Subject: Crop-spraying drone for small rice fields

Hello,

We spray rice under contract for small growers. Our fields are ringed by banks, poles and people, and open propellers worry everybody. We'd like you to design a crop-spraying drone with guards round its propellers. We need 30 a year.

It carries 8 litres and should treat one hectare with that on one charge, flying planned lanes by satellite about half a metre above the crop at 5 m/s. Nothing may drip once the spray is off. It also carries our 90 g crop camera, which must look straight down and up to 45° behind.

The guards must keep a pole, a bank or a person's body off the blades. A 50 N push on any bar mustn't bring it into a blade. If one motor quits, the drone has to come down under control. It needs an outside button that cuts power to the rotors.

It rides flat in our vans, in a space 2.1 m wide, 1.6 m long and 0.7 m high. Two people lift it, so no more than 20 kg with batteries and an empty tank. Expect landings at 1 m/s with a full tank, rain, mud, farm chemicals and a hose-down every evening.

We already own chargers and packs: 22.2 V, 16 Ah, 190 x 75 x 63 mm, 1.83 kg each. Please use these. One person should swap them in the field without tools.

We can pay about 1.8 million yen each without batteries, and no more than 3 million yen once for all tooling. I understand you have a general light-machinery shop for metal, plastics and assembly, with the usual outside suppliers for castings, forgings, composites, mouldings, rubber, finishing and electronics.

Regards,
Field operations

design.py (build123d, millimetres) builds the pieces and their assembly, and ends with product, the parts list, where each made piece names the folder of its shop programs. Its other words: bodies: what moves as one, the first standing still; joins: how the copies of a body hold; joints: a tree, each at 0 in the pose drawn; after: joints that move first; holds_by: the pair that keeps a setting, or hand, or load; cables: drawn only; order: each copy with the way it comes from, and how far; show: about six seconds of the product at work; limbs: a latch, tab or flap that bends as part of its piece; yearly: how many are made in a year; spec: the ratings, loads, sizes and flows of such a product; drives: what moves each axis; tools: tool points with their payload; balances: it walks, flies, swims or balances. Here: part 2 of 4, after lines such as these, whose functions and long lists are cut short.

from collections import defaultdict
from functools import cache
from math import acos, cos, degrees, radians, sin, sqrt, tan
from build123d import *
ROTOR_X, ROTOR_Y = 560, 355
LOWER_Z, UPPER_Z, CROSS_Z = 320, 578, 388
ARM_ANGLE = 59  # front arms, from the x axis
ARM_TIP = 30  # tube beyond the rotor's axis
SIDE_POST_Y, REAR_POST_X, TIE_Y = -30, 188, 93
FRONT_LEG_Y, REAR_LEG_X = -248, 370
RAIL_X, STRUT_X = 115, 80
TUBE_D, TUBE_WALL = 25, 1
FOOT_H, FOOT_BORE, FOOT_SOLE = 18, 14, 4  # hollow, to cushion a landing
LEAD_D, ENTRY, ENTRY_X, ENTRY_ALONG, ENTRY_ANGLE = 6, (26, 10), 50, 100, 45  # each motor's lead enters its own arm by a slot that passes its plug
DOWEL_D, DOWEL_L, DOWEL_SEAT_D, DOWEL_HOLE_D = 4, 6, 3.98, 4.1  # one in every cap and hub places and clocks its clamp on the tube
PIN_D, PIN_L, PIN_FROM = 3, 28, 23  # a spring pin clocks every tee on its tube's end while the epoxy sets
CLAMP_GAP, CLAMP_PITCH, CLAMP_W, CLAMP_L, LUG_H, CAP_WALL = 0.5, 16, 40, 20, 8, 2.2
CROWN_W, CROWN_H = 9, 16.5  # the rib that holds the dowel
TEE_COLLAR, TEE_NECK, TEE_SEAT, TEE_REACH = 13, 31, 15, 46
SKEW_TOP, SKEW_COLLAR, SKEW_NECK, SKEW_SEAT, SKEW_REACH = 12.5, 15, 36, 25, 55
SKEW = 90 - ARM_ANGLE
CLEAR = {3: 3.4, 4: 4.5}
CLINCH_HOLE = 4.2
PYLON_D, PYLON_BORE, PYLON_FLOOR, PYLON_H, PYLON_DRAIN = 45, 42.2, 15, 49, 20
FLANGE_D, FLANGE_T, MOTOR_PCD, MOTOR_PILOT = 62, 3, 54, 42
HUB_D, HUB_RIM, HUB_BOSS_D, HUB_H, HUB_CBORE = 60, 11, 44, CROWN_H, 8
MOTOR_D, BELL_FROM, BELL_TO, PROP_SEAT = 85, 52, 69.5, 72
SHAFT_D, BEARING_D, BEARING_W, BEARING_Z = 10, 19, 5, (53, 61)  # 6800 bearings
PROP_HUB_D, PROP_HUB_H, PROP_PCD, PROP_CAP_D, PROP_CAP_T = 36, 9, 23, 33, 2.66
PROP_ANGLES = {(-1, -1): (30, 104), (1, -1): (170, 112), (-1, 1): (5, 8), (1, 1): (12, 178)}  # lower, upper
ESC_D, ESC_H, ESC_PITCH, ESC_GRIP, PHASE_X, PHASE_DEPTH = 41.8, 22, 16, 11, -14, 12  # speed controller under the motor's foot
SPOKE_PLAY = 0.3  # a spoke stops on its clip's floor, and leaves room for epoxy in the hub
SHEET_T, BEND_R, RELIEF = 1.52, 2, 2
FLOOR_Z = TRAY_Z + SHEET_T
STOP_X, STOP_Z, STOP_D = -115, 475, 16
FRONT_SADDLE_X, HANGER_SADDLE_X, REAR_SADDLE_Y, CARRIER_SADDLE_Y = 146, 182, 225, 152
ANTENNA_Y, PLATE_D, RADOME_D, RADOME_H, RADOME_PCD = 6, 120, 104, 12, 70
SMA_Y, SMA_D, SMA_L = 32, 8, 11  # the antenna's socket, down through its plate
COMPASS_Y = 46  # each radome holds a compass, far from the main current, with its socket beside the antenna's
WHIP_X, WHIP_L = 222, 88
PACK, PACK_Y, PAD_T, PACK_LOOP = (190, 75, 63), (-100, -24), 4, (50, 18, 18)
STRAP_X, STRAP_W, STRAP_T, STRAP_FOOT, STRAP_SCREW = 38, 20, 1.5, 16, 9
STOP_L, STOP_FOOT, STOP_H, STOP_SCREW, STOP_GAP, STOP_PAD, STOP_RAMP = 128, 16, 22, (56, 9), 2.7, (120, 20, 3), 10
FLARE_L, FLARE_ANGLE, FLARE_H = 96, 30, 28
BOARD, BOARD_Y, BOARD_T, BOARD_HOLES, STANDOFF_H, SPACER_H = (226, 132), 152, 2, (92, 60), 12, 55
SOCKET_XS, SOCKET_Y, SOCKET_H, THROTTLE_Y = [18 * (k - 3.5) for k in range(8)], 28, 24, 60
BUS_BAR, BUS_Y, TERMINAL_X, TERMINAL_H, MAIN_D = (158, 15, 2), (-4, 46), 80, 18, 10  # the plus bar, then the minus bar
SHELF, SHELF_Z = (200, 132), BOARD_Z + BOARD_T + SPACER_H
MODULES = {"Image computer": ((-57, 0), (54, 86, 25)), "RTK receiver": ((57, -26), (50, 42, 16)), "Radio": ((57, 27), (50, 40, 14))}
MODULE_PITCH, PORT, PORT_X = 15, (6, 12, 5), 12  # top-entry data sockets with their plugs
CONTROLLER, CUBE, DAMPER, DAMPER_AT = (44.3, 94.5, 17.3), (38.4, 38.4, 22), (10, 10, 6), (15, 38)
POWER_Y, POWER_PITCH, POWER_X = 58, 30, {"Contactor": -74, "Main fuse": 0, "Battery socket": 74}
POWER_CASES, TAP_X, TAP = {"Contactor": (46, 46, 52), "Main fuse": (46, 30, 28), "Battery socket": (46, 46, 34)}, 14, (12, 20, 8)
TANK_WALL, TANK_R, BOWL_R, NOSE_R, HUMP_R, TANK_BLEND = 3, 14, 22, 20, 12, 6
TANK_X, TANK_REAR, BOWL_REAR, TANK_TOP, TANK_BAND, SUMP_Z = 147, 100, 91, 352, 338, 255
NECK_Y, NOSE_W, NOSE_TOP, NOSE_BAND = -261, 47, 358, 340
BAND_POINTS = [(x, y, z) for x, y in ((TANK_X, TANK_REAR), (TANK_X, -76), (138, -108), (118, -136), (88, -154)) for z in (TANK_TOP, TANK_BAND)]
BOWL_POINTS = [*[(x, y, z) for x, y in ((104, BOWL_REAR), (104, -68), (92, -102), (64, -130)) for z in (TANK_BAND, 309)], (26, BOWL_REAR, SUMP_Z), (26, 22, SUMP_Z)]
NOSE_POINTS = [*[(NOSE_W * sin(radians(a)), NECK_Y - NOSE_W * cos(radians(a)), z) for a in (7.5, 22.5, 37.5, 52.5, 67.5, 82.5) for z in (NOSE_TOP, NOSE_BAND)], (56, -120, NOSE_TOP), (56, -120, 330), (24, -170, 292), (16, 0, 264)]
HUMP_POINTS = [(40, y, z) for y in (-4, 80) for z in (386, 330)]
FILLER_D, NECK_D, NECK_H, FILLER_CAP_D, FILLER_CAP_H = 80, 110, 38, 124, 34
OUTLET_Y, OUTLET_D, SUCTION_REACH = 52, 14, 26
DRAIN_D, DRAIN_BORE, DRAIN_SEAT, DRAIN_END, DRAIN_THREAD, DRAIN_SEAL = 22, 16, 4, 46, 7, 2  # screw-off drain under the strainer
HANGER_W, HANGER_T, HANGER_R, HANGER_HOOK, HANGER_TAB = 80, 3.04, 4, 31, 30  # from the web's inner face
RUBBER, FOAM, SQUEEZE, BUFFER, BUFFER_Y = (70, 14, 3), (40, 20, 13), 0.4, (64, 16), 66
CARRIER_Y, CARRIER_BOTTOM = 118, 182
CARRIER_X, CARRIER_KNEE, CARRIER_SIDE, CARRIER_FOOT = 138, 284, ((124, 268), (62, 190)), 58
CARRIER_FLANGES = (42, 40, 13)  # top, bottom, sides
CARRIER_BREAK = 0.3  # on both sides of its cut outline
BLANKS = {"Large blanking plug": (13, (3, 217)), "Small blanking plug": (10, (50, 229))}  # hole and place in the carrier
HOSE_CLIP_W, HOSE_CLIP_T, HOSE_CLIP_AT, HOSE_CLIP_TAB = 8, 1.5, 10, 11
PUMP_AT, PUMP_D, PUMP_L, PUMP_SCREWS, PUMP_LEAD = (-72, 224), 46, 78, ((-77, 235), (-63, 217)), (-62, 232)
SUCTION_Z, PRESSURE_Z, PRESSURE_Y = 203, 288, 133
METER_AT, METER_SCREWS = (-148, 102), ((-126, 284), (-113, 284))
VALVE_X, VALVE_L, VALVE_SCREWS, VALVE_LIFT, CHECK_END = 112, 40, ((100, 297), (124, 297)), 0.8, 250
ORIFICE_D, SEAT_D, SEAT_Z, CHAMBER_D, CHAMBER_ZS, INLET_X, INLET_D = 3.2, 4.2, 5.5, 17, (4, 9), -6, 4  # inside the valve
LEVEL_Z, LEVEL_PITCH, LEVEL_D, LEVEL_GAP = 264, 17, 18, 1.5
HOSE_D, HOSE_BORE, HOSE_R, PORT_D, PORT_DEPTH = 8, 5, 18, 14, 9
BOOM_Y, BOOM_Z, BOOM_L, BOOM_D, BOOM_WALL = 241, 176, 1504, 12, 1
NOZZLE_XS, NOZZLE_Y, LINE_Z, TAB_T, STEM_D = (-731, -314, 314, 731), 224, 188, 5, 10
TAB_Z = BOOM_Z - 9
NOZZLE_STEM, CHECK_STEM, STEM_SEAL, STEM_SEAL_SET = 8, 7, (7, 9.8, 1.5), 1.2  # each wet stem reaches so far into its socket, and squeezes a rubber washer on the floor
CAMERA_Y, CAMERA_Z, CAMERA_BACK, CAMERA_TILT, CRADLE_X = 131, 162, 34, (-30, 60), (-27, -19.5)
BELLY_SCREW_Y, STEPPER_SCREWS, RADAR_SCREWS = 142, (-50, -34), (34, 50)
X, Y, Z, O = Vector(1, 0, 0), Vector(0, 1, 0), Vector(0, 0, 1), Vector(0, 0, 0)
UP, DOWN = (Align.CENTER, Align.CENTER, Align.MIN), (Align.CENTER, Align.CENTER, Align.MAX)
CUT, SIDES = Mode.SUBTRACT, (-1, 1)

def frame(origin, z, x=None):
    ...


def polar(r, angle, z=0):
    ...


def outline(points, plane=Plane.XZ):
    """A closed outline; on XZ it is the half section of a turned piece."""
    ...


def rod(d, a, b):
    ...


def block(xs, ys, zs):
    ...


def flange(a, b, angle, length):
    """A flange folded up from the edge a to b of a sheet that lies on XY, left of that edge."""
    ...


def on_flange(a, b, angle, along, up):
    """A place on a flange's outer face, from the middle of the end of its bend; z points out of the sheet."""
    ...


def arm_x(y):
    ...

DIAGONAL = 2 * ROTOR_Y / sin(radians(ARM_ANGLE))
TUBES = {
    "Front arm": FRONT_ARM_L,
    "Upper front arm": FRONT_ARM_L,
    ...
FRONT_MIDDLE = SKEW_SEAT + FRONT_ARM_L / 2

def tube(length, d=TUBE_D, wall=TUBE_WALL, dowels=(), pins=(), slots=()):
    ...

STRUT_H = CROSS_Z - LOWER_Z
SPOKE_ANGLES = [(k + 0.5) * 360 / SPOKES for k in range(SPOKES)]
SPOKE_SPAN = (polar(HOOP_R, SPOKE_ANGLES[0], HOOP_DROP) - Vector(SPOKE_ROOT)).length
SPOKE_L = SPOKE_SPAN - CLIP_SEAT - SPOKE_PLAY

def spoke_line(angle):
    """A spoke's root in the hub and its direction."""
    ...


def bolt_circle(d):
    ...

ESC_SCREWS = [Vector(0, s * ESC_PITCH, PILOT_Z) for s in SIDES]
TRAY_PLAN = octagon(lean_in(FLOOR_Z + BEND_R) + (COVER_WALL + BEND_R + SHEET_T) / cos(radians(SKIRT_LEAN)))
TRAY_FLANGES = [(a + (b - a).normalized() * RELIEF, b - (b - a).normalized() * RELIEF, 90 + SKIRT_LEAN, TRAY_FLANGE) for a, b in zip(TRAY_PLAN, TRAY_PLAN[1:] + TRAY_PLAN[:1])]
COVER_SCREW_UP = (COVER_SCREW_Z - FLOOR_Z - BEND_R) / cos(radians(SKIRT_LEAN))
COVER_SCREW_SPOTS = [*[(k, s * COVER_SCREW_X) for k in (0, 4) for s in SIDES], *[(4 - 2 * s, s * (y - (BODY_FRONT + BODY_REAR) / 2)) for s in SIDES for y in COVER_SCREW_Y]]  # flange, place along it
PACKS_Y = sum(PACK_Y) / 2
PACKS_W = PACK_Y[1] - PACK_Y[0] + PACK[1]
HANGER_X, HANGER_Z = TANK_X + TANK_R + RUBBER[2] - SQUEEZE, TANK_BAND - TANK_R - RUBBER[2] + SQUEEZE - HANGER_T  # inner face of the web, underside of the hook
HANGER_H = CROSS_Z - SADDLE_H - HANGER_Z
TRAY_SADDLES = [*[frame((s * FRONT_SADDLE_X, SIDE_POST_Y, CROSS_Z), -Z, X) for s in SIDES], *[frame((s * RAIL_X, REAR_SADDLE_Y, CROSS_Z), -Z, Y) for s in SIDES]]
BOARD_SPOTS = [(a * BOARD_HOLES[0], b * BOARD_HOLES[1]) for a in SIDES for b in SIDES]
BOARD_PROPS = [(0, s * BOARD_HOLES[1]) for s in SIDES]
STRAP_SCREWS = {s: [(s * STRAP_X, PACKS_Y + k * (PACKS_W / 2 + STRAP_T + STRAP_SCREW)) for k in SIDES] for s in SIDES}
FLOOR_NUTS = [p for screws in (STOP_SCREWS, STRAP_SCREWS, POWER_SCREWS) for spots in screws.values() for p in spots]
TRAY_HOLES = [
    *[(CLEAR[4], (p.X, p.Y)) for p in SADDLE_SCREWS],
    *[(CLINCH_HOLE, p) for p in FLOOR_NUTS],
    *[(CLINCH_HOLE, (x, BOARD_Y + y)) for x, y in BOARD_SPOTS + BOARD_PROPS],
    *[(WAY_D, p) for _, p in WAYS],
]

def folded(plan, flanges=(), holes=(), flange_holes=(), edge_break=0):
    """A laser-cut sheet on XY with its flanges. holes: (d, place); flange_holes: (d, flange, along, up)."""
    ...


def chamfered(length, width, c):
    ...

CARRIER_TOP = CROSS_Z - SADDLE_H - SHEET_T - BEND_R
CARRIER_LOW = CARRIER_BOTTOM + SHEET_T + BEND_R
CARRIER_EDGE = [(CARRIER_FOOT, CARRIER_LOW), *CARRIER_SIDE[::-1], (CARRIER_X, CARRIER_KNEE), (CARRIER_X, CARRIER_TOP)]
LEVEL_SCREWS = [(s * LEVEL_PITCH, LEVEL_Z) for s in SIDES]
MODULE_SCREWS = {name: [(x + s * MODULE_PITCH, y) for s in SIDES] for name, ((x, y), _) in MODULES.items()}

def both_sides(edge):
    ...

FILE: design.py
SHEETS = {  # the carrier is drawn as seen from behind, so its x runs the other way
    "Tray": dict(plan=TRAY_PLAN, flanges=TRAY_FLANGES, holes=TRAY_HOLES, flange_holes=[(CLINCH_HOLE, k, along, COVER_SCREW_UP) for k, along in COVER_SCREW_SPOTS]),
    "Pump carrier": dict(
        plan=both_sides(CARRIER_EDGE),
        flanges=[((CARRIER_X, CARRIER_TOP), (-CARRIER_X, CARRIER_TOP), 90, CARRIER_FLANGES[0]), ((-CARRIER_FOOT, CARRIER_LOW), (CARRIER_FOOT, CARRIER_LOW), 90, CARRIER_FLANGES[1]),
                 (*CARRIER_SIDE[::-1], 90, CARRIER_FLANGES[2]), (*[(-x, z) for x, z in CARRIER_SIDE], 90, CARRIER_FLANGES[2])],
        holes=[*[(CLEAR[3], (-x, z)) for x, z in (*PUMP_SCREWS, *METER_SCREWS, *VALVE_SCREWS, *LEVEL_SCREWS)], (9, (-PUMP_LEAD[0], PUMP_LEAD[1])), (LEVEL_D + 0.5, (0, LEVEL_Z)),
               *[(hole, (-x, z)) for hole, (x, z) in BLANKS.values()]],
        flange_holes=[*[(CLEAR[4], 0, a * RAIL_X + b * CLAMP_PITCH, CARRIER_SADDLE_Y - CARRIER_Y - SHEET_T - BEND_R) for a in SIDES for b in SIDES],
                      *[(CLEAR[3], 1, -x, BELLY_SCREW_Y - CARRIER_Y - SHEET_T - BEND_R) for x in (*STEPPER_SCREWS, *RADAR_SCREWS)], (CLINCH_HOLE, 3, HOSE_CLIP_AT - HOSE_CLIP_TAB, CARRIER_FLANGES[2] / 2)]),
    "Battery stop": dict(
        plan=both_sides([(STOP_L / 2, 0), (STOP_L / 2, STOP_H)]),
        flanges=[((FLARE_L / 2, STOP_H), (-FLARE_L / 2, STOP_H), FLARE_ANGLE, FLARE_H), ((-STOP_L / 2, 0), (STOP_L / 2, 0), 90, STOP_FOOT)],
        flange_holes=[(CLEAR[3], 1, s * STOP_SCREW[0], STOP_SCREW[1]) for s in SIDES]),
    "Avionics shelf": dict(plan=chamfered(*SHELF, 6), holes=[(CLEAR[3], p) for p in (*BOARD_SPOTS, *sum(MODULE_SCREWS.values(), []))]),
}


def make_tray():
    """Floor of the battery and electronics bay; its flanges lean in to take the covers."""
    return folded(**SHEETS["Tray"])


def make_corner_seal():
    """Seam sealer, run into the slit between two of the tray's flanges."""
    mitre = Plane(origin=O, z_dir=polar(1, 45 / 2))
    with BuildPart() as part:
        add(flange(-X * RELIEF, X * 2 * RELIEF, *TRAY_FLANGES[0][2:]))
        split(bisect_by=mitre, keep=Keep.BOTTOM)
        mirror(about=mitre)
    return part.part


def make_tank_hanger():
    """A Z with its web on XY: the tab is screwed under a saddle, and the hook carries the tank's band."""
    t, h = HANGER_T, HANGER_H
    with BuildPart() as part:
        with BuildSketch(Plane.YZ) as section:
            Polygon((0, -HANGER_HOOK), (t, -HANGER_HOOK), (t, 0), (h, 0), (h, HANGER_TAB), (h - t, HANGER_TAB), (h - t, t), (0, t), align=None)
            for radius, corners in ((HANGER_R, ((t, 0), (h - t, t))), (HANGER_R + t, ((0, t), (h, 0)))):
                fillet([section.vertices().sort_by_distance(corner)[0] for corner in corners], radius)
        extrude(amount=HANGER_W / 2, both=True)
        with Locations([frame((s * CLAMP_PITCH, h, HANGER_SADDLE_X - HANGER_X), Y) for s in SIDES]):
            Hole(CLEAR[4] / 2, t)
    return part.part


def make_pump_carrier():
    """Hands, hoses and leads pass its edges, which are broken all round."""
    return folded(**SHEETS["Pump carrier"], edge_break=CARRIER_BREAK)


def make_battery_stop():
    """Its flared top guides a pack down onto the mat."""
    return folded(**SHEETS["Battery stop"])


def make_avionics_shelf():
    return folded(**SHEETS["Avionics shelf"])


RADOME_SCREWS = bolt_circle(RADOME_PCD)[::2]
PLATE_HOLES = [*[(CLEAR[4], (0, s * CLAMP_PITCH)) for s in SIDES], *[(CLEAR[3], (p.X, p.Y)) for p in RADOME_SCREWS], *[(SMA_D + 2, (0, y)) for y in (SMA_Y, COMPASS_Y)]]


def make_antenna_plate():
    with BuildPart() as part:
        Cylinder(PLATE_D / 2, SHEET_T, align=UP)
        for d, at in PLATE_HOLES:
            with Locations(at):
                Hole(d / 2)
    return part.part


def make_gnss_antenna():
    r = RADOME_D / 2
    with BuildPart() as part:
        with BuildSketch(Plane.XZ):
            with BuildLine():
                Polyline((0, RADOME_H), (0, 3), (22, 3), (22, 0), (r, 0), (r, 4))
                RadiusArc((r, 4), (0, RADOME_H), -(r * r + (RADOME_H - 4) ** 2) / (2 * (RADOME_H - 4)))
            make_face()
        revolve(axis=Axis.Z)
        add([rod(SMA_D, Y * y, Y * y - Z * SMA_L) for y in (SMA_Y, COMPASS_Y)])  # with the leads' angled plugs on them
        add([rod(3, p, p + Z * 5.5) for p in RADOME_SCREWS], mode=CUT)
    return part.part


def make_whip_antenna():
    with BuildPart() as part:
        with BuildSketch():
            SlotOverall(CLAMP_W + 2, 10, rotation=90)
        extrude(amount=SHEET_T)
        revolve(outline([(0, 0), (3, 0), (3, 14), (6, 14), (6, 19), (2, 19), (0.8, 24), (0.8, WHIP_L), (0, WHIP_L)]), Axis.Z)
        with GridLocations(0, 2 * CLAMP_PITCH, 1, 2):
            Hole(CLEAR[4] / 2)
    return part.part


def pad(length, width, thick):
    with BuildPart() as part:
        Box(length, width, thick, align=UP)
    return part.part


def make_tank_rubber():
    return pad(*RUBBER)


def make_tank_foam():
    return pad(*FOAM)


def buffer_section():
    with BuildSketch(Plane.YZ) as sketch:
        with Locations((0, TANK_TOP + TANK_R - CROSS_Z)):
            Rectangle(BUFFER[1], TUBE_D / 2, align=(Align.CENTER, Align.MIN))
        Circle(TUBE_D / 2, mode=CUT)
    return sketch.sketch


def make_tank_buffer():
    """Under each rail: keeps the tank's tail down when a hand leans on the filler."""
    with BuildPart() as part:
        extrude(buffer_section(), BUFFER[0] / 2, both=True)
    return part.part


MAT = (PACK[0] - 6, PACKS_W - 2, PAD_T)


def make_battery_mat():
    return pad(*MAT)


def battery_pad_section():
    _, height, thick = STOP_PAD
    return outline([(-height, 0), (0, 0), (0, 0.6), (-STOP_RAMP, thick), (-height, thick)], Plane.YZ)


def make_battery_pad():
    """Soft foam, with a ramp that goes on from the stop's flare."""
    with BuildPart() as part:
        extrude(battery_pad_section(), STOP_PAD[0] / 2, both=True)
    return part.part


def make_battery():
    with BuildPart() as part:
        Box(*PACK, align=UP)
        fillet(part.edges().filter_by(Axis.X), 4)
        length, width, height = PACK_LOOP
        with BuildSketch(Plane.XZ):  # carrying loop
            with Locations((0, PACK[2])):
                RectangleRounded(length, 2 * height, 10)
                RectangleRounded(length - 2 * STRAP_T, 2 * (height - STRAP_T), 10 - STRAP_T, mode=CUT)
        extrude(amount=width / 2, both=True)
    return part.part


def make_battery_strap():
    """Two halves that meet over the packs, each screwed down through an eyelet; drawn as one."""
    height = PAD_T + PACK[2]
    with BuildPart() as part:
        with BuildSketch(Plane.YZ):
            RectangleRounded(PACKS_W + 2 * STRAP_T, 2 * (height + STRAP_T), 1 + STRAP_T)
            Rectangle(PACKS_W + 2 * (STRAP_T + STRAP_FOOT), 2 * STRAP_T)
            RectangleRounded(PACKS_W, 2 * height, 1, mode=CUT)
        extrude(amount=STRAP_W / 2, both=True)
        split(bisect_by=Plane.XY)
        with Locations([(0, y - PACKS_Y) for _, y in STRAP_SCREWS[1]]):
            Hole(CLEAR[3] / 2)
    return part.part


def make_power_board():
    with BuildPart() as part:
        Box(*BOARD, BOARD_T, align=UP)
        with Locations(BOARD_SPOTS + BOARD_PROPS):
            Hole(1.6)
        with Locations([(x, SOCKET_Y) for x in SOCKET_XS]), GridLocations(0, 7.2, 1, 2):  # XT60 pins
            Hole(2.25)
    return part.part


def make_motor_plug():
    # XT60 socket with its keyed plug in it, drawn as one
    with BuildPart() as part:
        extrude(outline([(-4, -7.8), (4, -7.8), (4, 5), (1.5, 7.8), (-1.5, 7.8), (-4, 5)], Plane.XY), SOCKET_H)
    return part.part


BUS_X = TERMINAL_X - (BUS_BAR[0] - BUS_BAR[1]) / 2


def make_bus_bar():
    """Soldered on the board along its whole length; it carries the current of all eight rotors."""
    return pad(*BUS_BAR)


def make_power_terminal():
    # With the lead's lug and its screw
    return pad(BUS_BAR[1], BUS_BAR[1], TERMINAL_H)


def data_port(name):
    """The foot of a module's data socket, at its edge toward the flight controller."""
    (x, _), size = MODULES[name]
    return Vector((size[0] - PORT[0]) / 2 * (1 if x < 0 else -1), 0, size[2])


CONTROLLER_PORTS = {name: Vector(a * PORT_X, b * DAMPER_AT[1], CONTROLLER[2]) for name, a, b in zip(MODULES, (-1, 1, 1), (-1, -1, 1))}


def module(name):
    size = MODULES[name][1]
    with BuildPart() as part:
        Box(*size, align=UP)
        fillet(part.edges().filter_by(Axis.Z), 3)
        with Locations((0, 0, size[2])), GridLocations(6, 0, 6, 1):
            Box(2.5, size[1], 3, align=DOWN, mode=CUT)
        with Locations(data_port(name)):
            Box(*PORT, align=UP)
        add([rod(3, (s * MODULE_PITCH, 0, 0), (s * MODULE_PITCH, 0, 6)) for s in SIDES], mode=CUT)
    return part.part


def make_image_computer():
    return module("Image computer")


def make_rtk_receiver():
    return module("RTK receiver")


def make_radio():
    return module("Radio")


def make_flight_controller():
    with BuildPart() as part:
        Box(*CONTROLLER, align=UP)
        with Locations((0, 0, CONTROLLER[2])):
            Box(*CUBE, align=UP)
        fillet(part.edges().filter_by(Axis.Z), 2.5)
        with Locations(list(CONTROLLER_PORTS.values())):
            Box(*PORT, align=UP)
    return part.part


def make_damper():
    return pad(*DAMPER)


def footed(length, width, height, r):
    """A case on a foot with two screw holes."""
    with BuildPart() as part:
        with BuildSketch():
            SlotOverall(2 * POWER_PITCH + 12, 12)
        extrude(amount=3)
        with BuildSketch():
            RectangleRounded(length, width, r)
        extrude(amount=height)
        with GridLocations(2 * POWER_PITCH, 0, 2, 1):
            Hole(CLEAR[3] / 2)
    return part.part


def make_contactor():
    return footed(*POWER_CASES["Contactor"], 5)


def make_main_fuse():
    """The small fuse on its inlet stud guards the thin lead that feeds the avionics."""
    with BuildPart() as part:
        add(footed(*POWER_CASES["Main fuse"], 3))
        with Locations((TAP_X, 0, POWER_CASES["Main fuse"][2])):
            Box(*TAP, align=UP)
    return part.part


def make_battery_socket():
    return footed(*POWER_CASES["Battery socket"], 3)


def make_stop_button():
    """Low latching button, held by a nut behind the cover."""
    r = STOP_D / 2 - 0.05
    with BuildPart() as part:
        revolve(outline([(0, -28), (r, -28), (r, 0), (11, 0), (11, 1.5), (7, 2.5), (7, 5), (6, 6), (0, 6)]), Axis.Z)
    return part.part


def make_button_nut():
    with BuildPart() as part:
        with BuildSketch():
            RegularPolygon(9.5, 6, major_radius=False)
            Circle(STOP_D / 2, mode=CUT)
        extrude(amount=3)
    return part.part


# ================================================================ tank and spray line
def rounded(points, radius):
    with BuildPart() as part:
        ConvexPolyhedron([(s * x, y, z) for x, y, z in points for s in SIDES])
        offset(amount=radius)
    return part.part


@cache
def tank_body(wall):
    """Band, bowl, nose and hump, blended into one another, so far inside the outer face."""
    lobes = [rounded(points, radius - wall) for points, radius in ((BAND_POINTS, TANK_R), (BOWL_POINTS, BOWL_R), (NOSE_POINTS, NOSE_R), (HUMP_POINTS, HUMP_R))]
    with BuildPart() as part:
        add(lobes)
        fillet(new_edges(*lobes, combined=part.part), TANK_BLEND + wall)
    return part.part


FILLER_AT, OUTLET_AT = Vector(0, NECK_Y, NOSE_TOP + NOSE_R), Vector(0, OUTLET_Y, SUMP_Z - BOWL_R)


def make_tank():
    with BuildPart() as part:
        add(tank_body(0))
        add(tank_body(TANK_WALL), mode=CUT)
        add([rod(FILLER_D, FILLER_AT + Z, FILLER_AT - Z * 8), rod(OUTLET_D, OUTLET_AT - Z, OUTLET_AT + Z * 8)], mode=CUT)
    return part.part


def make_filler_neck():
    """Spin-welded into the tank."""
    r, hole = NECK_D / 2, FILLER_D / 2 - 0.1
    with BuildPart() as part:
        revolve(outline([(hole - 2.5, -5), (hole, -5), (hole, 0), (r, 0), (r, NECK_H), (r - 4.5, NECK_H), (r - 4.5, 4), (hole - 2.5, 4)]), Axis.Z)
    return part.part


def make_filler_strainer():
    """Drop-in mesh basket."""
    r = NECK_D / 2 - 4.7
    with BuildPart() as part:
        revolve(outline([(0, -30), (31, -30), (35, 4), (r, 4), (r, NECK_H), (r - 1, NECK_H), (r - 1, 5), (34, 5), (30, -29), (0, -29)]), Axis.Z)
        with Locations((0, 0, -30)), PolarLocations(18, 6):
            Hole(7, 2)
    return part.part


def make_filler_cap():
    r, top = FILLER_CAP_D / 2, NECK_H + 4
    with BuildPart() as part:
        revolve(outline([(0.75, NECK_H), (NECK_D / 2, NECK_H), (NECK_D / 2, top - FILLER_CAP_H), (r, top - FILLER_CAP_H), (r, top - 4), (r - 4, top), (0.75, top)]), Axis.Z)
    return part.part


def wet(*lines, mouths):
    """The passage through a fitting, and the push-in sockets for 8 mm hose at its mouths (place, way out)."""
    return [*[rod(HOSE_BORE, a, b) for a, b in lines], *[rod(HOSE_D, Vector(at) - way * PORT_DEPTH, at) for at, way in mouths]]


OUTLET_PORT = Z * (SUCTION_Z - OUTLET_AT.Z)


def make_outlet_strainer():
    """The strainer's housing, spin-welded under the sump and open below."""
    r, bore, mouth = DRAIN_D / 2, DRAIN_BORE / 2, OUTLET_PORT - Y * SUCTION_REACH
    shoulder = DRAIN_THREAD + 1 - DRAIN_END
    with BuildPart() as part:
        add(rod(PORT_D, OUTLET_PORT - Y * (bore + 1), mouth))
        revolve(outline([(5, TANK_WALL), (OUTLET_D / 2 - 0.1, TANK_WALL), (OUTLET_D / 2 - 0.1, 0), (17, 0), (17, -3), (r, -6), (r, -14), (r + 3, -14), (r + 3, shoulder), (r, shoulder),
                         (r, -DRAIN_END), (bore, -DRAIN_END), (bore, -DRAIN_SEAT), (5, -DRAIN_SEAT)]), Axis.Z)
        add(wet((OUTLET_PORT, mouth), mouths=[(mouth, -Y)]), mode=CUT)
    return part.part


def make_strainer_element():
    """Drops out with the drain cap, to be rinsed. The mesh over its windows is left out."""
    r, top, bottom = DRAIN_BORE / 2 - 0.1, -DRAIN_SEAT, SQUEEZE - DRAIN_END
    with BuildPart() as part:
        revolve(outline([(5, top), (r, top), (r, top - 3), (6, top - 3), (6, bottom + 3), (r, bottom + 3), (r, bottom), (5, bottom)]), Axis.Z)
        add([rod(6, OUTLET_PORT + Z * z - way * r, OUTLET_PORT + Z * z + way * r) for z, way in ((-7, X), (0, Y), (7, X), (14, Y))], mode=CUT)
    return part.part


DRAIN_FLOOR = SQUEEZE - DRAIN_END - DRAIN_SEAL


def make_drain_cap():
    """Screwed off by hand, it empties the tank."""
    r, top = DRAIN_D / 2, DRAIN_THREAD - DRAIN_END
    with BuildPart() as part:
        revolve(outline([(0, DRAIN_FLOOR - 2), (r + 1, DRAIN_FLOOR - 2), (r + 3, DRAIN_FLOOR), (r + 3, top), (r, top), (r, DRAIN_FLOOR), (0, DRAIN_FLOOR)]), Axis.Z)
        with Locations(Z * top), PolarLocations(r + 3.7, 12):
            Hole(1.5)
    return part.part


def make_drain_seal():
    with BuildPart() as part:
        Cylinder(DRAIN_D / 2 - 0.2, DRAIN_SEAL, align=UP)
    return part.part


PUMP_PORT = Vector(28, OUTLET_Y - CARRIER_Y, SUCTION_Z - PUMP_AT[1])


def from_pump(spot):
    return Vector(spot[0] - PUMP_AT[0], 0, spot[1] - PUMP_AT[1])


def make_pump():
    """Diaphragm head on a brushless motor; its back lies on the carrier."""
    ends = [Vector(s * PUMP_PORT.X, PUMP_PORT.Y, PUMP_PORT.Z) for s in SIDES]
    inlet = ends[1] - Y * SUCTION_REACH
    with BuildPart() as part:
        revolve(outline([(0, 0), (20, 0), (20, -42), (PUMP_D / 2, -44), (PUMP_D / 2, 3 - PUMP_L), (PUMP_D / 2 - 3, -PUMP_L), (0, -PUMP_L), (0, -56), (9, -56), (9, -44), (2.6, -44), (2.6, -38), (12.4, -38), (12.4, -10), (0, -10)], Plane.XY), Axis.Y)
        add([rod(PORT_D, ends[0], ends[1] + X * PORT_D / 2), rod(PORT_D - 1, ends[1], inlet), rod(8, from_pump(PUMP_LEAD), from_pump(PUMP_LEAD) + Y * 5)])
        add([rod(7, ends[1] - X * 4, ends[1] + X * 4), *wet(ends, (ends[1], inlet), mouths=[(ends[0], -X), (inlet, -Y)]), rod(2, O, -Y * 11), *[rod(3, from_pump(p), from_pump(p) - Y * 6) for p in PUMP_SCREWS]], mode=CUT)
    return part.part


def make_pump_rotor():
    """Magnet rotor, shaft and the eccentric that works the diaphragm."""
    with BuildPart() as part:
        add([rod(24, -Y * 10.1, -Y * 37.9), rod(5.1, -Y * 37, -Y * 46), rod(13, (1.5, -45, 0), (1.5, -54, 0))])
    return part.part


METER_IN, METER_OUT = Vector(0, -20, SUCTION_Z), Vector(0, 13, PRESSURE_Z)


def make_flow_meter():
    low, high, ear = Z * SUCTION_Z, Z * PRESSURE_Z, CARRIER_Y - METER_AT[1]
    screws = [Vector(x - METER_AT[0], ear, z) for x, z in METER_SCREWS]
    with BuildPart() as part:
        steps = [(10, -10), (10, 9), (7, 9), (7, 17), (13, 17), (13, 23), (9, 23), (9, 40), (13, 40), (13, 46), (9, 46), (9, PRESSURE_Z - SUCTION_Z + 9)]
        revolve(outline([(r, SUCTION_Z + z) for r, z in ((0, -10), *steps, (0, steps[-1][1]))]), Axis.Z)
        add([rod(PORT_D - 1, low, METER_IN), rod(PORT_D - 1, high, METER_OUT), block((10, screws[1].X + 4), (ear - 5, ear), (screws[0].Z - 5, screws[0].Z + 3.5)), block((7.5, 14), (0, ear - 1), (screws[0].Z - 4, screws[0].Z + 3))])
        add([rod(7, low - Z * 4, high + Z * 4), *wet((low, METER_IN), (high, METER_OUT), mouths=[(METER_IN, -Y), (METER_OUT, Y)]), *[rod(3, p, p - Y * 5) for p in screws]], mode=CUT)
    return part.part


def make_valve_body():
    """Direct-acting solenoid valve, drawn open. The inlet fills a chamber round a raised seat, whose orifice leads to the outlet."""
    back, end, inlet = CARRIER_Y + SHEET_T - PRESSURE_Y, X * VALVE_L / 2, X * INLET_X
    floor, roof = (Z * z for z in CHAMBER_ZS)
    with BuildPart() as part:
        add([block((-end.X, end.X), (back, 11), (-10, 14)), rod(24, Z * 14, Z * 44), rod(PORT_D, -end, -end - X * 10)])
        add([*wet((-end - X * 10, inlet + X * HOSE_BORE / 2), (-X * SEAT_D / 2, end), mouths=[(-end - X * 10, -X)]), rod(STEM_D, end, end - X * (CHECK_STEM + STEM_SEAL_SET))], mode=CUT)
        add([rod(CHAMBER_D, floor, roof), rod(9, roof, Z * 32.5)], mode=CUT)
        add(rod(SEAT_D, floor, Z * SEAT_Z))
        add([rod(INLET_D, inlet, inlet + floor), rod(ORIFICE_D, O, Z * SEAT_Z)], mode=CUT)
        add([rod(3, (x - VALVE_X, back, z - PRESSURE_Z), (x - VALVE_X, back + 6, z - PRESSURE_Z)) for x, z in VALVE_SCREWS], mode=CUT)
    return part.part


def make_valve_plunger():
    """Of magnetic stainless steel. Its rubber tip, and the spring that sets it on the seat, are left out."""
    with BuildPart() as part:
        add(rod(8.9, Z * (SEAT_Z + VALVE_LIFT), Z * 32.5))
    return part.part


CHECK_L = CHECK_END - VALVE_X - VALVE_L / 2


def make_check_valve():
    """Non-return valve, unions and elbow in one stem, screwed into the solenoid valve."""
    end = X * CHECK_L
    with BuildPart() as part:
        steps = [(-CHECK_STEM, STEM_D / 2), (0, STEM_D / 2), (0, 9), (10, 9), (10, 6), (24, 6), (24, 9), (32, 9), (32, 7), (44, 7), (44, 11), (68, 11), (68, 7), (76, 7), (76, 11), (100, 11), (100, 8), (CHECK_L + 8, 8)]
        revolve(outline([(-CHECK_STEM, 0), *steps, (CHECK_L + 8, 0)], Plane.XY), Axis.X)
        add(rod(PORT_D, end, end + Y * 16))
        add([rod(6, -X * CHECK_STEM, end + X * 4), *wet((end, end + Y * 16), mouths=[(end + Y * 16, Y)])], mode=CUT)
    return part.part


def make_level_sensor():
    """Feels the liquid through the sump's upright rear wall."""
    with BuildPart() as part:
        with BuildSketch():
            SlotOverall(2 * LEVEL_PITCH + 10, 10)
        extrude(amount=5)
        add([rod(26, O, Z * 8), rod(LEVEL_D, O, -Z * (CARRIER_Y + SHEET_T - BOWL_REAR - BOWL_R - LEVEL_GAP))])
        with GridLocations(2 * LEVEL_PITCH, 0, 2, 1):
            Hole(1.5)
    return part.part


LINE_UP, PORT_REACH = LINE_Z - TAB_Z - TAB_T, 17


def nozzle_fitting(ways):
    """Screws onto a nozzle's stem, with a push-in socket each way."""
    top = Z * LINE_UP
    with BuildPart() as part:
        add([rod(PORT_D + 1, O, top + Z * 8), *[rod(PORT_D - 1, top, top + way * PORT_REACH) for way in ways]])
        add([rod(STEM_D, O, Z * (NOZZLE_STEM + STEM_SEAL_SET)), rod(7, O, top + Z * 4), *wet(*[(top, top + way * PORT_REACH) for way in ways], mouths=[(top + way * PORT_REACH, way) for way in ways])], mode=CUT)
    return part.part


def make_nozzle_tee():
    return nozzle_fitting([-X, X])


def make_nozzle_elbow():
    return nozzle_fitting([X])


def make_feed_tee():
    ways = (-X, X, -Y)
    with BuildPart() as part:
        add([rod(PORT_D, -X * PORT_REACH, X * PORT_REACH), rod(PORT_D - 1, O, -Y * PORT_REACH)])
        add(wet((-X * PORT_REACH, X * PORT_REACH), (O, -Y * PORT_REACH), mouths=[(way * PORT_REACH, way) for way in ways]), mode=CUT)
    return part.part


NOZZLE_L = 39


def make_nozzle_body():
    """With the knob of its anti-drip diaphragm toward the nose."""
    with BuildPart() as part:
        revolve(outline([(0, TAB_T + NOZZLE_STEM), (STEM_D / 2, TAB_T + NOZZLE_STEM), (STEM_D / 2, 0), (8, 0), (8, -12), (12, -15), (12, -NOZZLE_L), (8, -NOZZLE_L), (8, -NOZZLE_L - 10), (0, -NOZZLE_L - 10)]), Axis.Z)
        add([rod(17, (0, 0, -24), (0, -22, -26)), rod(25, (0, -20, -25.8), (0, -36, -27.3))])
        Hole(HOSE_BORE / 2)
    return part.part


def make_nozzle_cap():
    """Holds a hollow-cone tip; 0.24 L/min at 3 bar."""
    with BuildPart() as part:
        revolve(outline([(8, 0), (12, 0), (14, -4), (14, -20), (11, -25), (6, -26), (6, -32), (0.5, -32), (0.5, -30), (2.5, -26), (2.5, -10), (8, -10)]), Axis.Z)
    return part.part


def pinch(r, wall, width, lug):
    """A slit collar about z, and what is cut from it; its lugs point along x and take an M3 screw along y."""
    body = [rod(2 * (r + wall), -Z * width / 2, Z * width / 2), block((0, r + wall + 9), (-lug, lug), (-5.5, 5.5))]
    cuts = [rod(2 * r, -Z * width, Z * width), block((0, r + wall + 10), (-0.75, 0.75), (-width, width)), rod(CLEAR[3], (r + wall + 4.5, -lug, 0), (r + wall + 4.5, lug, 0))]
    return body, cuts


def pinch_screw(r, wall, width, lug):
    return frame((r + wall + 4.5, lug, 0), Y, X)


LEG_PINCH, BOOM_PINCH, NOZZLE_PINCH = (TUBE_D / 2, 3, 26, 5.5), (BOOM_D / 2, 3, 20, 5.5), (BOOM_D / 2, 2.5, 16, 5.5)
ARM_PINCHES = [(Rot(Z=90), LEG_PINCH), (frame((0, BOOM_Y - ROTOR_Y, 0), X, -Z), BOOM_PINCH)]
NOZZLE_PINCH_AT = frame(O, X, Y)


def make_boom_arm():
    """Reaches forward from a rear leg to the boom."""
    with BuildPart() as part:
        add(block((-6, 6), (BOOM_Y - ROTOR_Y, 0), (-7, 7)))
        fillet(part.edges().filter_by(Axis.Y), 3)
        for at, sizes in ARM_PINCHES:
            body, cuts = pinch(*sizes)
            add([at * solid for solid in body])
            add([at * solid for solid in cuts], mode=CUT)
    return part.part


def make_nozzle_clamp():
    body, cuts = pinch(*NOZZLE_PINCH)
    with BuildPart() as part:
        with BuildSketch(Plane.XY.offset(TAB_Z - BOOM_Z)):
            with Locations((0, NOZZLE_Y - BOOM_Y)):
                Circle(9)
                Rectangle(NOZZLE_PINCH[2], BOOM_Y - NOZZLE_Y, align=(Align.CENTER, Align.MIN))
                Circle(STEM_D / 2 + 0.15, mode=CUT)
        extrude(amount=TAB_T)
        add([NOZZLE_PINCH_AT * solid for solid in body])
        add([NOZZLE_PINCH_AT * solid for solid in cuts], mode=CUT)
    return part.part


CARRIER_AT = frame((0, CARRIER_Y, 0), Y, -X)
HOSE_CLIP_PLACE = CARRIER_AT * on_flange(*SHEETS["Pump carrier"]["flanges"][3][:3], HOSE_CLIP_AT, CARRIER_FLANGES[2] / 2)
HOSE_CLIP_EYE = HOSE_CLIP_T + HOSE_D / 2


def make_hose_clip():
    """A P-clip that leads the feed hose round the carrier's edge."""
    with BuildPart() as part:
        with BuildSketch(Plane.XZ):
            Rectangle(HOSE_CLIP_TAB + HOSE_CLIP_W / 2, HOSE_CLIP_T, align=(Align.MAX, Align.MIN))
            with Locations((0, HOSE_CLIP_EYE)):
                Circle(HOSE_CLIP_EYE)
                Circle(HOSE_D / 2 + 0.1, mode=CUT)
        extrude(amount=HOSE_CLIP_W / 2, both=True)
        with Locations((-HOSE_CLIP_TAB, 0)):
            Hole(CLEAR[3] / 2)
    return part.part


SEATED, SUCTION_Y, FEED_YS = PORT_REACH - PORT_DEPTH, OUTLET_Y - SUCTION_REACH + PORT_DEPTH, (100, 150, 185)
EYE, CORNER = ((HOSE_CLIP_PLACE * Pos(x, 0, HOSE_CLIP_EYE)).position for x in (0, 44))
HOSE_WAYS = {  # the suction hose's loop lets the tank move on its rubbers
    "Suction hose": [(0, SUCTION_Y, SUCTION_Z), (0, 0, SUCTION_Z), (PUMP_AT[0] + PUMP_PORT.X, 0, SUCTION_Z), (PUMP_AT[0] + PUMP_PORT.X, SUCTION_Y, SUCTION_Z)],
    "Delivery hose": [(PUMP_AT[0] - PUMP_PORT.X + PORT_DEPTH, OUTLET_Y, SUCTION_Z), (METER_AT[0], OUTLET_Y, SUCTION_Z), (METER_AT[0], METER_AT[1] + METER_IN.Y + PORT_DEPTH, SUCTION_Z)],
    "Cross hose": [(METER_AT[0], METER_AT[1] + METER_OUT.Y - PORT_DEPTH, PRESSURE_Z), (METER_AT[0], PRESSURE_Y, PRESSURE_Z), (VALVE_X - VALVE_L / 2 - 10 + PORT_DEPTH, PRESSURE_Y, PRESSURE_Z)],
    "Feed hose": [(CHECK_END, PRESSURE_Y + 16 - PORT_DEPTH, PRESSURE_Z), (CHECK_END, FEED_YS[2], PRESSURE_Z), (CORNER.X, FEED_YS[2], PRESSURE_Z), (CORNER.X, FEED_YS[2], EYE.Z), (EYE.X, FEED_YS[1], EYE.Z),
                  (EYE.X, FEED_YS[0], EYE.Z), (CORNER.X, FEED_YS[0], CORNER.Z), (CORNER.X, FEED_YS[2], CORNER.Z), (0, FEED_YS[2], LINE_Z), (0, NOZZLE_Y - SEATED, LINE_Z)],
}
HOSES = {"Inner boom hose": NOZZLE_XS[2] - 2 * SEATED, "Outer boom hose": NOZZLE_XS[3] - NOZZLE_XS[2] - 2 * SEATED}

def hose(name):
    if name in HOSES:
        return tube(HOSES[name], HOSE_D, (HOSE_D - HOSE_BORE) / 2)
    points = [Vector(p) for p in HOSE_WAYS[name]]
    with BuildPart() as part:
        with BuildLine() as way:
            FilletPolyline(*points, radius=HOSE_R)
        with BuildSketch(Plane(origin=points[0], z_dir=points[1] - points[0])):
            Circle(HOSE_D / 2)
            Circle(HOSE_BORE / 2, mode=CUT)
        sweep(path=way.line)
    return part.part


# ================================================================ belly camera, about its tilt axis
def tilt_shaft(play, xs):
    """A 6 mm shaft with a flat."""
    return rod(6 + play, X * xs[0], X * xs[1]) - block(xs, (-4, 4), (2.5 + play / 2, 4))


def make_camera():
    with BuildPart() as part:
        with BuildSketch(Plane.XY.offset(-8)):
            RectangleRounded(CAMERA_BACK, CAMERA_BACK, 6)
        extrude(amount=14)
        revolve(outline([(0, -8), (21, -8), (24, -11), (24, -17), (19, -21), (19, -43), (15, -43), (14, -40), (0, -40)]), Axis.Z)
        with Locations((0, 0, 6)), GridLocations(20, 0, 2, 1):
            Hole(1.5, 7)
    return part.part


CRADLE_TOP, SHAFT_END = 10, CRADLE_X[1] - 2


def make_camera_cradle():
    """Its socket keys on the shaft's flat, and a screw draws the socket's floor against the shaft's end."""
    with BuildPart() as part:
        add([block((CRADLE_X[0], CAMERA_BACK / 2), (-10, 10), (6, CRADLE_TOP)), block(CRADLE_X, (-10, 10), (-7, 6))])
        add([tilt_shaft(0.3, (CRADLE_X[0], SHAFT_END)), rod(CLEAR[3], X * SHAFT_END, X * CRADLE_X[1])], mode=CUT)
        with Locations((0, 0, CRADLE_TOP)), GridLocations(20, 0, 2, 1):
            Hole(CLEAR[3] / 2)
    return part.part


BELLY_TOP, BELLY_SCREW = CARRIER_BOTTOM - CAMERA_Z, BELLY_SCREW_Y - CAMERA_Y
STEPPER_FACE = CRADLE_X[0] - 1


def make_tilt_stepper():
    with BuildPart() as part:
        add(block((-58, STEPPER_FACE), (-9, 17), (-8, BELLY_TOP)))
        fillet(part.edges().filter_by(Axis.X), 2)
        add([rod(6.1, X * STEPPER_FACE, X * (STEPPER_FACE - 10)), *[rod(3, (x, BELLY_SCREW, BELLY_TOP), (x, BELLY_SCREW, BELLY_TOP - 6)) for x in STEPPER_SCREWS]], mode=CUT)
    return part.part


def make_tilt_shaft():
    with BuildPart() as part:
        add([rod(6, X * (STEPPER_FACE - 10), X * (STEPPER_FACE + 0.5)), tilt_shaft(0, (STEPPER_FACE + 0.5, SHAFT_END))])
        add(rod(3, X * SHAFT_END, X * (SHAFT_END - 6)), mode=CUT)
    return part.part


def make_range_finder():
    with BuildPart() as part:
        add(block((27, 57), (-9, 27), (BELLY_TOP - 16, BELLY_TOP)))
        fillet(part.edges().filter_by(Axis.Z), 4)
        add([rod(3, (x, BELLY_SCREW, BELLY_TOP), (x, BELLY_SCREW, BELLY_TOP - 6)) for x in RADAR_SCREWS], mode=CUT)
    return part.part


# ================================================================ standard parts
def screw(d, length, head, key):
    with BuildPart() as part:
        revolve(outline([(0, -length), (0.39 * d, -length), (d / 2, 0.12 * d - length), (d / 2, 0), *head, (0, head[-1][1])]), Axis.Z)
        with BuildSketch(Plane.XY.offset(head[-1][1])):
            RegularPolygon(key / 2, 6, major_radius=False)
        extrude(amount=-0.55 * head[-1][1], mode=CUT)
    return part.part


def cap_screw(d, length):
    r, key = {3: (2.75, 2.5), 4: (3.5, 3)}[d]
    return screw(d, length, [(r, 0), (r, 0.9 * d), (0.9 * r, d)], key)


def button_screw(d, length):
    r, key = {3: (2.85, 2), 4: (3.8, 2.5), 6: (5.25, 4)}[d]
    return screw(d, length, [(r, 0), (r, 0.08 * d), (0.9 * r, 0.22 * d), (0.55 * r, 0.55 * d)], key)


def make_lock_nut():
    with BuildPart() as part:
        with BuildSketch():
            RegularPolygon(2.75, 6, major_radius=False)
        extrude(amount=2.4)
        Cylinder(2.5, 4, align=UP)
        Hole(1.5)
    return part.part


def make_clinch_nut():
    with BuildPart() as part:
        revolve(outline([(1.5, -0.9), (CLINCH_HOLE / 2, -0.9), (CLINCH_HOLE / 2, 0), (3.15, 0), (3.15, 1.5), (1.5, 1.5)]), Axis.Z)
    return part.part


def make_dowel():
    with BuildPart() as part:
        Cylinder(DOWEL_D / 2, DOWEL_L, align=UP)
        chamfer(part.edges().filter_by(GeomType.CIRCLE), DOWEL_D / 10)
    return part.part


def make_spring_pin():
    # As it sits in its hole, with its slit closed
    with BuildPart() as part:
        Cylinder(PIN_D / 2, PIN_L)
        chamfer(part.edges().filter_by(GeomType.CIRCLE), 0.3)
        Hole(PIN_D / 2 - 0.6)
    return part.part


def make_spacer():
    with BuildPart() as part:
        with BuildSketch():
            RegularPolygon(2.75, 6, major_radius=False)
        extrude(amount=SPACER_H)
        Cylinder(1.5, 7, align=DOWN)
        with Locations((0, 0, SPACER_H)):
            Hole(1.5, 8)
    return part.part


# ================================================================ where each copy stands, and the order in which it goes in
PLACES, JOINS, BODIES = defaultdict(list), [], defaultdict(list)
ROTOR_JOINTS, ROTOR_DRIVES = [], []


def copy(piece, at=Location(), body=None):
    PLACES[piece].append(at)
    name = f"{piece}-{len(PLACES[piece])}"
    if body:
        BODIES[body].append(name)
    return name


def point(at, p):
    return (at * Pos(p)).position


def heading(at, way):
    return point(at, way) - at.position


def put(names, way=None, travel=30):
    step = {"put": [names] if isinstance(names, str) else list(names)}
    return step if way is None else {**step, "from": [round(v, 6) for v in way], "travel": travel}


def laid_in(name, how):
    return {"put": [name], "in_place": how}


def group(name, steps, way, travel):
    return [{"group": name, "steps": steps}, put("@" + name, way, travel)]


def fitted(piece, at, to, how, way=Z, travel=30, body=None):
    """One copy, joined to another, that comes in along its own axis."""
    name = copy(piece, at, body)
    JOINS.append([name, to, how])
    return put(name, heading(at, way), travel)


def screws(kind, places, body=None):
    """Screws with parallel axes."""
    return put([copy(kind, at, body) for at in places], heading(places[0], Z), 20)


def pair(at, height):
    return [at * Pos(0, s * CLAMP_PITCH, height) for s in SIDES]


def capped(at, holder, run):
    """Cap, dowel and screws that clamp a tee, saddle or strut onto the tube along its x."""
    cap = copy("Clamp cap", at)
    JOINS.extend([[cap, run, "clamp"], [holder, run, "clamp"]])
    dowel = fitted("Dowel", at * Pos(Z=CROWN_H - DOWEL_L), cap, "press", travel=10)
    return [*group(cap.lower(), [put(cap), dowel], heading(at, Z), 20), screws("Cap screw M4x16", pair(at, LUG_H))]


def teed(piece, at, tube_name):
    """A tee on a tube's end, and its pin."""
    tee = fitted(piece, at, tube_name, "glue", travel=40)
    seat = TEE_SEAT if piece == "Tee" else SKEW_SEAT
    return tee["put"][0], [tee, fitted("Spring pin", at * frame(-Z * (seat + PIN_FROM), Y), tee["put"][0], "press", travel=PIN_L + 5)]


def saddled(at, run):
    name = copy("Saddle", at)
    return [put(name, heading(at, -Z), 20), *capped(at, name, run)]


def member(piece, ends, tee="Tee"):
    """A tube with a tee bonded on each end: its name, the tees' names, and the steps."""
    a, b = (at.position for at in ends)
    name = copy(piece, frame((a + b) / 2, heading(ends[0], Y), b - a))
    tees, steps = zip(*[teed(tee, at, name) for at in ends])
    return name, tees, [put(name), *steps[0], *steps[1]]


def skew_place(origin, branch, run):
    """A skew tee whose socket points along branch, on a tube along run."""
    run = run if run.dot(branch) > 0 else -run
    return frame(origin, -branch, run - branch * run.dot(branch))


def front_arm_way(side):
    return Vector(side * cos(radians(ARM_ANGLE)), -sin(radians(ARM_ANGLE)), 0)


def on_arm(side, y, z):
    return Vector(side * arm_x(y), y, z)


def station(side, end, z):
    """A rotor's place on its arm: x toward the arm's tip, z toward the middle of the cage."""
    return frame((side * ROTOR_X, end * ROTOR_Y, z), Z if z == LOWER_Z else -Z, front_arm_way(side) if end < 0 else X * side)


def entry(side, end, z):
    """A lead's slot: on the arm's axis, x toward the arm's tip, z out of the slot."""
    if end > 0:
        return frame((side * ENTRY_X, ROTOR_Y, z), -Y, X * side)
    return station(side, end, z) * Pos(X=ENTRY_ALONG - DIAGONAL)


def sealed_arm(side, end, z, arm):
    """Closes slot and tip round the lead, which is drawn through with both its plugs on."""
    return [fitted("Arm grommet", entry(side, end, z), arm, "snap", travel=10), fitted("Arm plug", station(side, end, z) * frame((ARM_TIP, 0, 0), -X), arm, "press", -Z)]


def rotor(side, end, z, arm):
    """Motor, speed controller, pylon and propeller from the cage's side; hub and spokes from the other."""
    at, upper = station(side, end, z), z == UPPER_Z
    name = f"{'front' if end < 0 else 'rear'} {'right' if side < 0 else 'left'} {'upper' if upper else 'lower'}"
    inward, anticlockwise = heading(at, Z), (side * end > 0) == upper
    spun = frame(at.position, inward, polar(1, PROP_ANGLES[side, end][upper]))
    base = copy("Motor base", at)
    steps = [put(base), fitted("Motor stator", at, base, "glue")]
    stator, bell = steps[1]["put"][0], copy("Motor bell", spun, name)
    for height, way in zip(BEARING_Z, (-inward, inward)):
        rings = [copy("Bearing outer ring", at * Pos(Z=height)), copy("Bearing inner ring", at * Pos(Z=height), name)]
        JOINS.extend([[rings[0], base, "press"], [rings[1], bell, "press"]])
        steps.append(put(rings, way, 20))
    steps.insert(-1, put(copy("Bearing spacer", at, name), inward, 15))  # the shaft is pressed in against a tube that stands under the lower inner ring
    under = spun * Pos(Z=BEARING_Z[0]) * Rot(X=180)
    pylon, controller = copy("Pylon", at), copy("Speed controller", at)
    steps += [put(bell, inward, 30), put(copy("Washer M6", under, name), -inward, 15), screws("Button screw M6x8", [under * Pos(Z=1.6)], name),
              put(controller, -inward, 15), screws("Cap screw M3x16", [at * Pos(p - Z * ESC_GRIP) * Rot(X=180) for p in ESC_SCREWS]), put(pylon, -inward, ESC_H + 10),
              screws("Cap screw M3x8", [at * Pos(p + Z * (PYLON_H - FLANGE_T)) * Rot(X=180) for p in bolt_circle(MOTOR_PCD)]),
              put(copy("Propeller CCW" if anticlockwise else "Propeller CW", spun * Pos(Z=PROP_SEAT + PROP_HUB_H / 2) * Rot(X=180 * upper), name), inward, 30),
              put(copy("Propeller plate", spun * Pos(Z=PROP_SEAT + PROP_HUB_H), name), inward, 10),
              screws("Cap screw M3x16", [spun * Pos(p + Z * (PROP_SEAT + PROP_HUB_H + PROP_CAP_T)) for p in bolt_circle(PROP_PCD)], name)]
    hub = copy("Cage hub", at)
    star, clips = [put(hub), fitted("Dowel", at * Pos(Z=-HUB_H), hub, "press", -Z, 12)], []
    for root, way in map(spoke_line, SPOKE_ANGLES):
        star.append(fitted("Spoke", at * frame(root + way * (SPOKE_PLAY + SPOKE_L / 2), Z.cross(way), way), hub, "glue", X, 25))
        star.append(fitted("Spoke clip", at * frame(root + way * SPOKE_SPAN, way, Z.cross(way)), star[-1]["put"][0], "glue", Z, 15))
        clips += star[-1]["put"]
    SPOKE_CLIPS[side, end, z] = clips
    JOINS.extend([[hub, arm, "clamp"], [pylon, arm, "clamp"]])
    ROTOR_JOINTS.append({"name": name, "type": "hinge", "on": "frame", "moves": name, "at": list(point(at, Z * PROP_SEAT)), "axis": [0, 0, 1 if anticlockwise else -1]})
    ROTOR_DRIVES.append({"joint": name, "by": [stator, bell], "rated": 1.6, "peak": 3, "speed": 27000})  # 135 rpm/V: 0.071 N m an ampere, 23 A rated, 42 A peak; 4500 rpm
    return [*group(name + " drive", steps, inward, 40), *group(name + " spokes", star, -inward, 70), screws("Cap screw M4x16", pair(at * Rot(X=180), LUG_H)),
            fitted("Controller plug", at, controller, "press", X, 20)]


def level(z):
    """One of the two A-shaped frames: a rear arm right across and two front arms clamped to it."""
    inward, rear_arm, front_arm = (Z, "Rear arm", "Front arm") if z == LOWER_Z else (-Z, "Upper rear arm", "Upper front arm")
    rear = ARMS["rear", z] = copy(rear_arm, frame((0, ROTOR_Y, z), inward, Y.cross(inward)))
    steps = [put(rear)]
    for side in SIDES:
        way = front_arm_way(side)
        root = skew_place(on_arm(side, ROTOR_Y, z), way, X)
        arm = ARMS[side, z] = copy(front_arm, frame(root.position + way * FRONT_MIDDLE, inward, way))
        tee, tee_steps = teed("Skew tee", root, arm)
        steps += [*sealed_arm(side, 1, z, rear), *group(arm.lower(), [put(arm), *tee_steps, *sealed_arm(side, -1, z, arm)], -Y, 40), *capped(root * Rot(Y=SKEW), tee, rear)]
    return steps


def rotors(z):
    return [step for side in SIDES for end in SIDES for step in rotor(side, end, z, ARMS["rear" if end > 0 else side, z])]


def legs():
    steps = []
    for side in SIDES:
        for end, top, arm in (("front", frame(on_arm(side, FRONT_LEG_Y, LOWER_Z), Z, front_arm_way(side)), side), ("rear", frame((side * REAR_LEG_X, ROTOR_Y, LOWER_Z), Z, X), "rear")):
            leg = LEGS[side, end] = copy("Leg", top * frame(-Z * (TEE_SEAT + TUBES["Leg"] / 2), Y, Z))
            tee, tee_steps = teed("Tee", top, leg)
            steps += [*group(f"{end} leg {side + 2}", [put(leg), *tee_steps, fitted("Foot", top * Pos(Z=FOOT_H - LOWER_Z), leg, "press", -Z)], -Z, 30), *capped(top, tee, ARMS[arm, LOWER_Z])]
    return steps


def goalpost(name, feet, runs, arms):
    """Two posts with a cross tube between them."""
    ends = [frame(foot + Z * STRUT_H, X * side, Z) for foot, side in zip(feet, SIDES)]
    cross, cross_tees, steps = member(name, ends)
    for foot, run, arm, end, cross_tee in zip(feet, runs, arms, ends, cross_tees):
        tees = [frame(foot, -Z, run), frame(foot + Z * (UPPER_Z - LOWER_Z), Z, run)]
        post, names, post_steps = member("Post", tees)
        POST_ENDS.extend((at, tee, arm, z) for at, tee, z in zip(tees, names, (LOWER_Z, UPPER_Z)))
        steps += [*group(post.lower(), post_steps, heading(end, Z), 30), *capped(end, cross_tee, post)]
    return cross, steps


def post_caps(height):
    return [step for at, tee, arm, z in POST_ENDS if z == height for step in capped(at, tee, ARMS[arm, z])]


def chassis():
    """Posts, cross tubes, rails and struts, built aside and set on the lower frame."""
    front, steps = goalpost("Front cross tube", [on_arm(s, SIDE_POST_Y, LOWER_Z) for s in SIDES], [front_arm_way(s) for s in SIDES], SIDES)
    rear, rear_steps = goalpost("Rear cross tube", [Vector(s * REAR_POST_X, ROTOR_Y, LOWER_Z) for s in SIDES], [-X, X], ["rear", "rear"])
    rails, rear_caps, strut_caps = {}, [], []
    for side in SIDES:
        ends = [frame((side * RAIL_X, SIDE_POST_Y, CROSS_Z), -Y, X), frame((side * RAIL_X, ROTOR_Y, CROSS_Z), Y, X)]
        rails[side], tees, rail_steps = member("Rail", ends)
        steps += [*group(rails[side].lower(), rail_steps, Y, 30), *capped(ends[0], tees[0], front)]
        rear_caps += capped(ends[1], tees[1], rear)
        top = Pos(side * STRUT_X, ROTOR_Y, CROSS_Z)
        strut = copy("Strut", top)
        rear_steps += [put(strut, -Z, 20), *capped(top, strut, rear)]
        strut_caps += capped(top * Pos(Z=-STRUT_H) * Rot(X=180), strut, ARMS["rear", LOWER_Z])
    steps += [*group("rear posts", rear_steps, Y, 30), *rear_caps]
    for at, run in zip(TRAY_SADDLES, (front, front, rails[-1], rails[1])):
        steps += saddled(at, run)
    for side in SIDES:
        steps += saddled(frame((side * RAIL_X, CARRIER_SADDLE_Y, CROSS_Z), Z, Y), rails[side]) + saddled(Pos(side * HANGER_SADDLE_X, SIDE_POST_Y, CROSS_Z), front)
    return [*group("chassis", steps, Z, 60), *post_caps(LOWER_Z), *strut_caps]


def floor(spot, above=0):
    return Pos(spot[0], spot[1], FLOOR_Z + above)
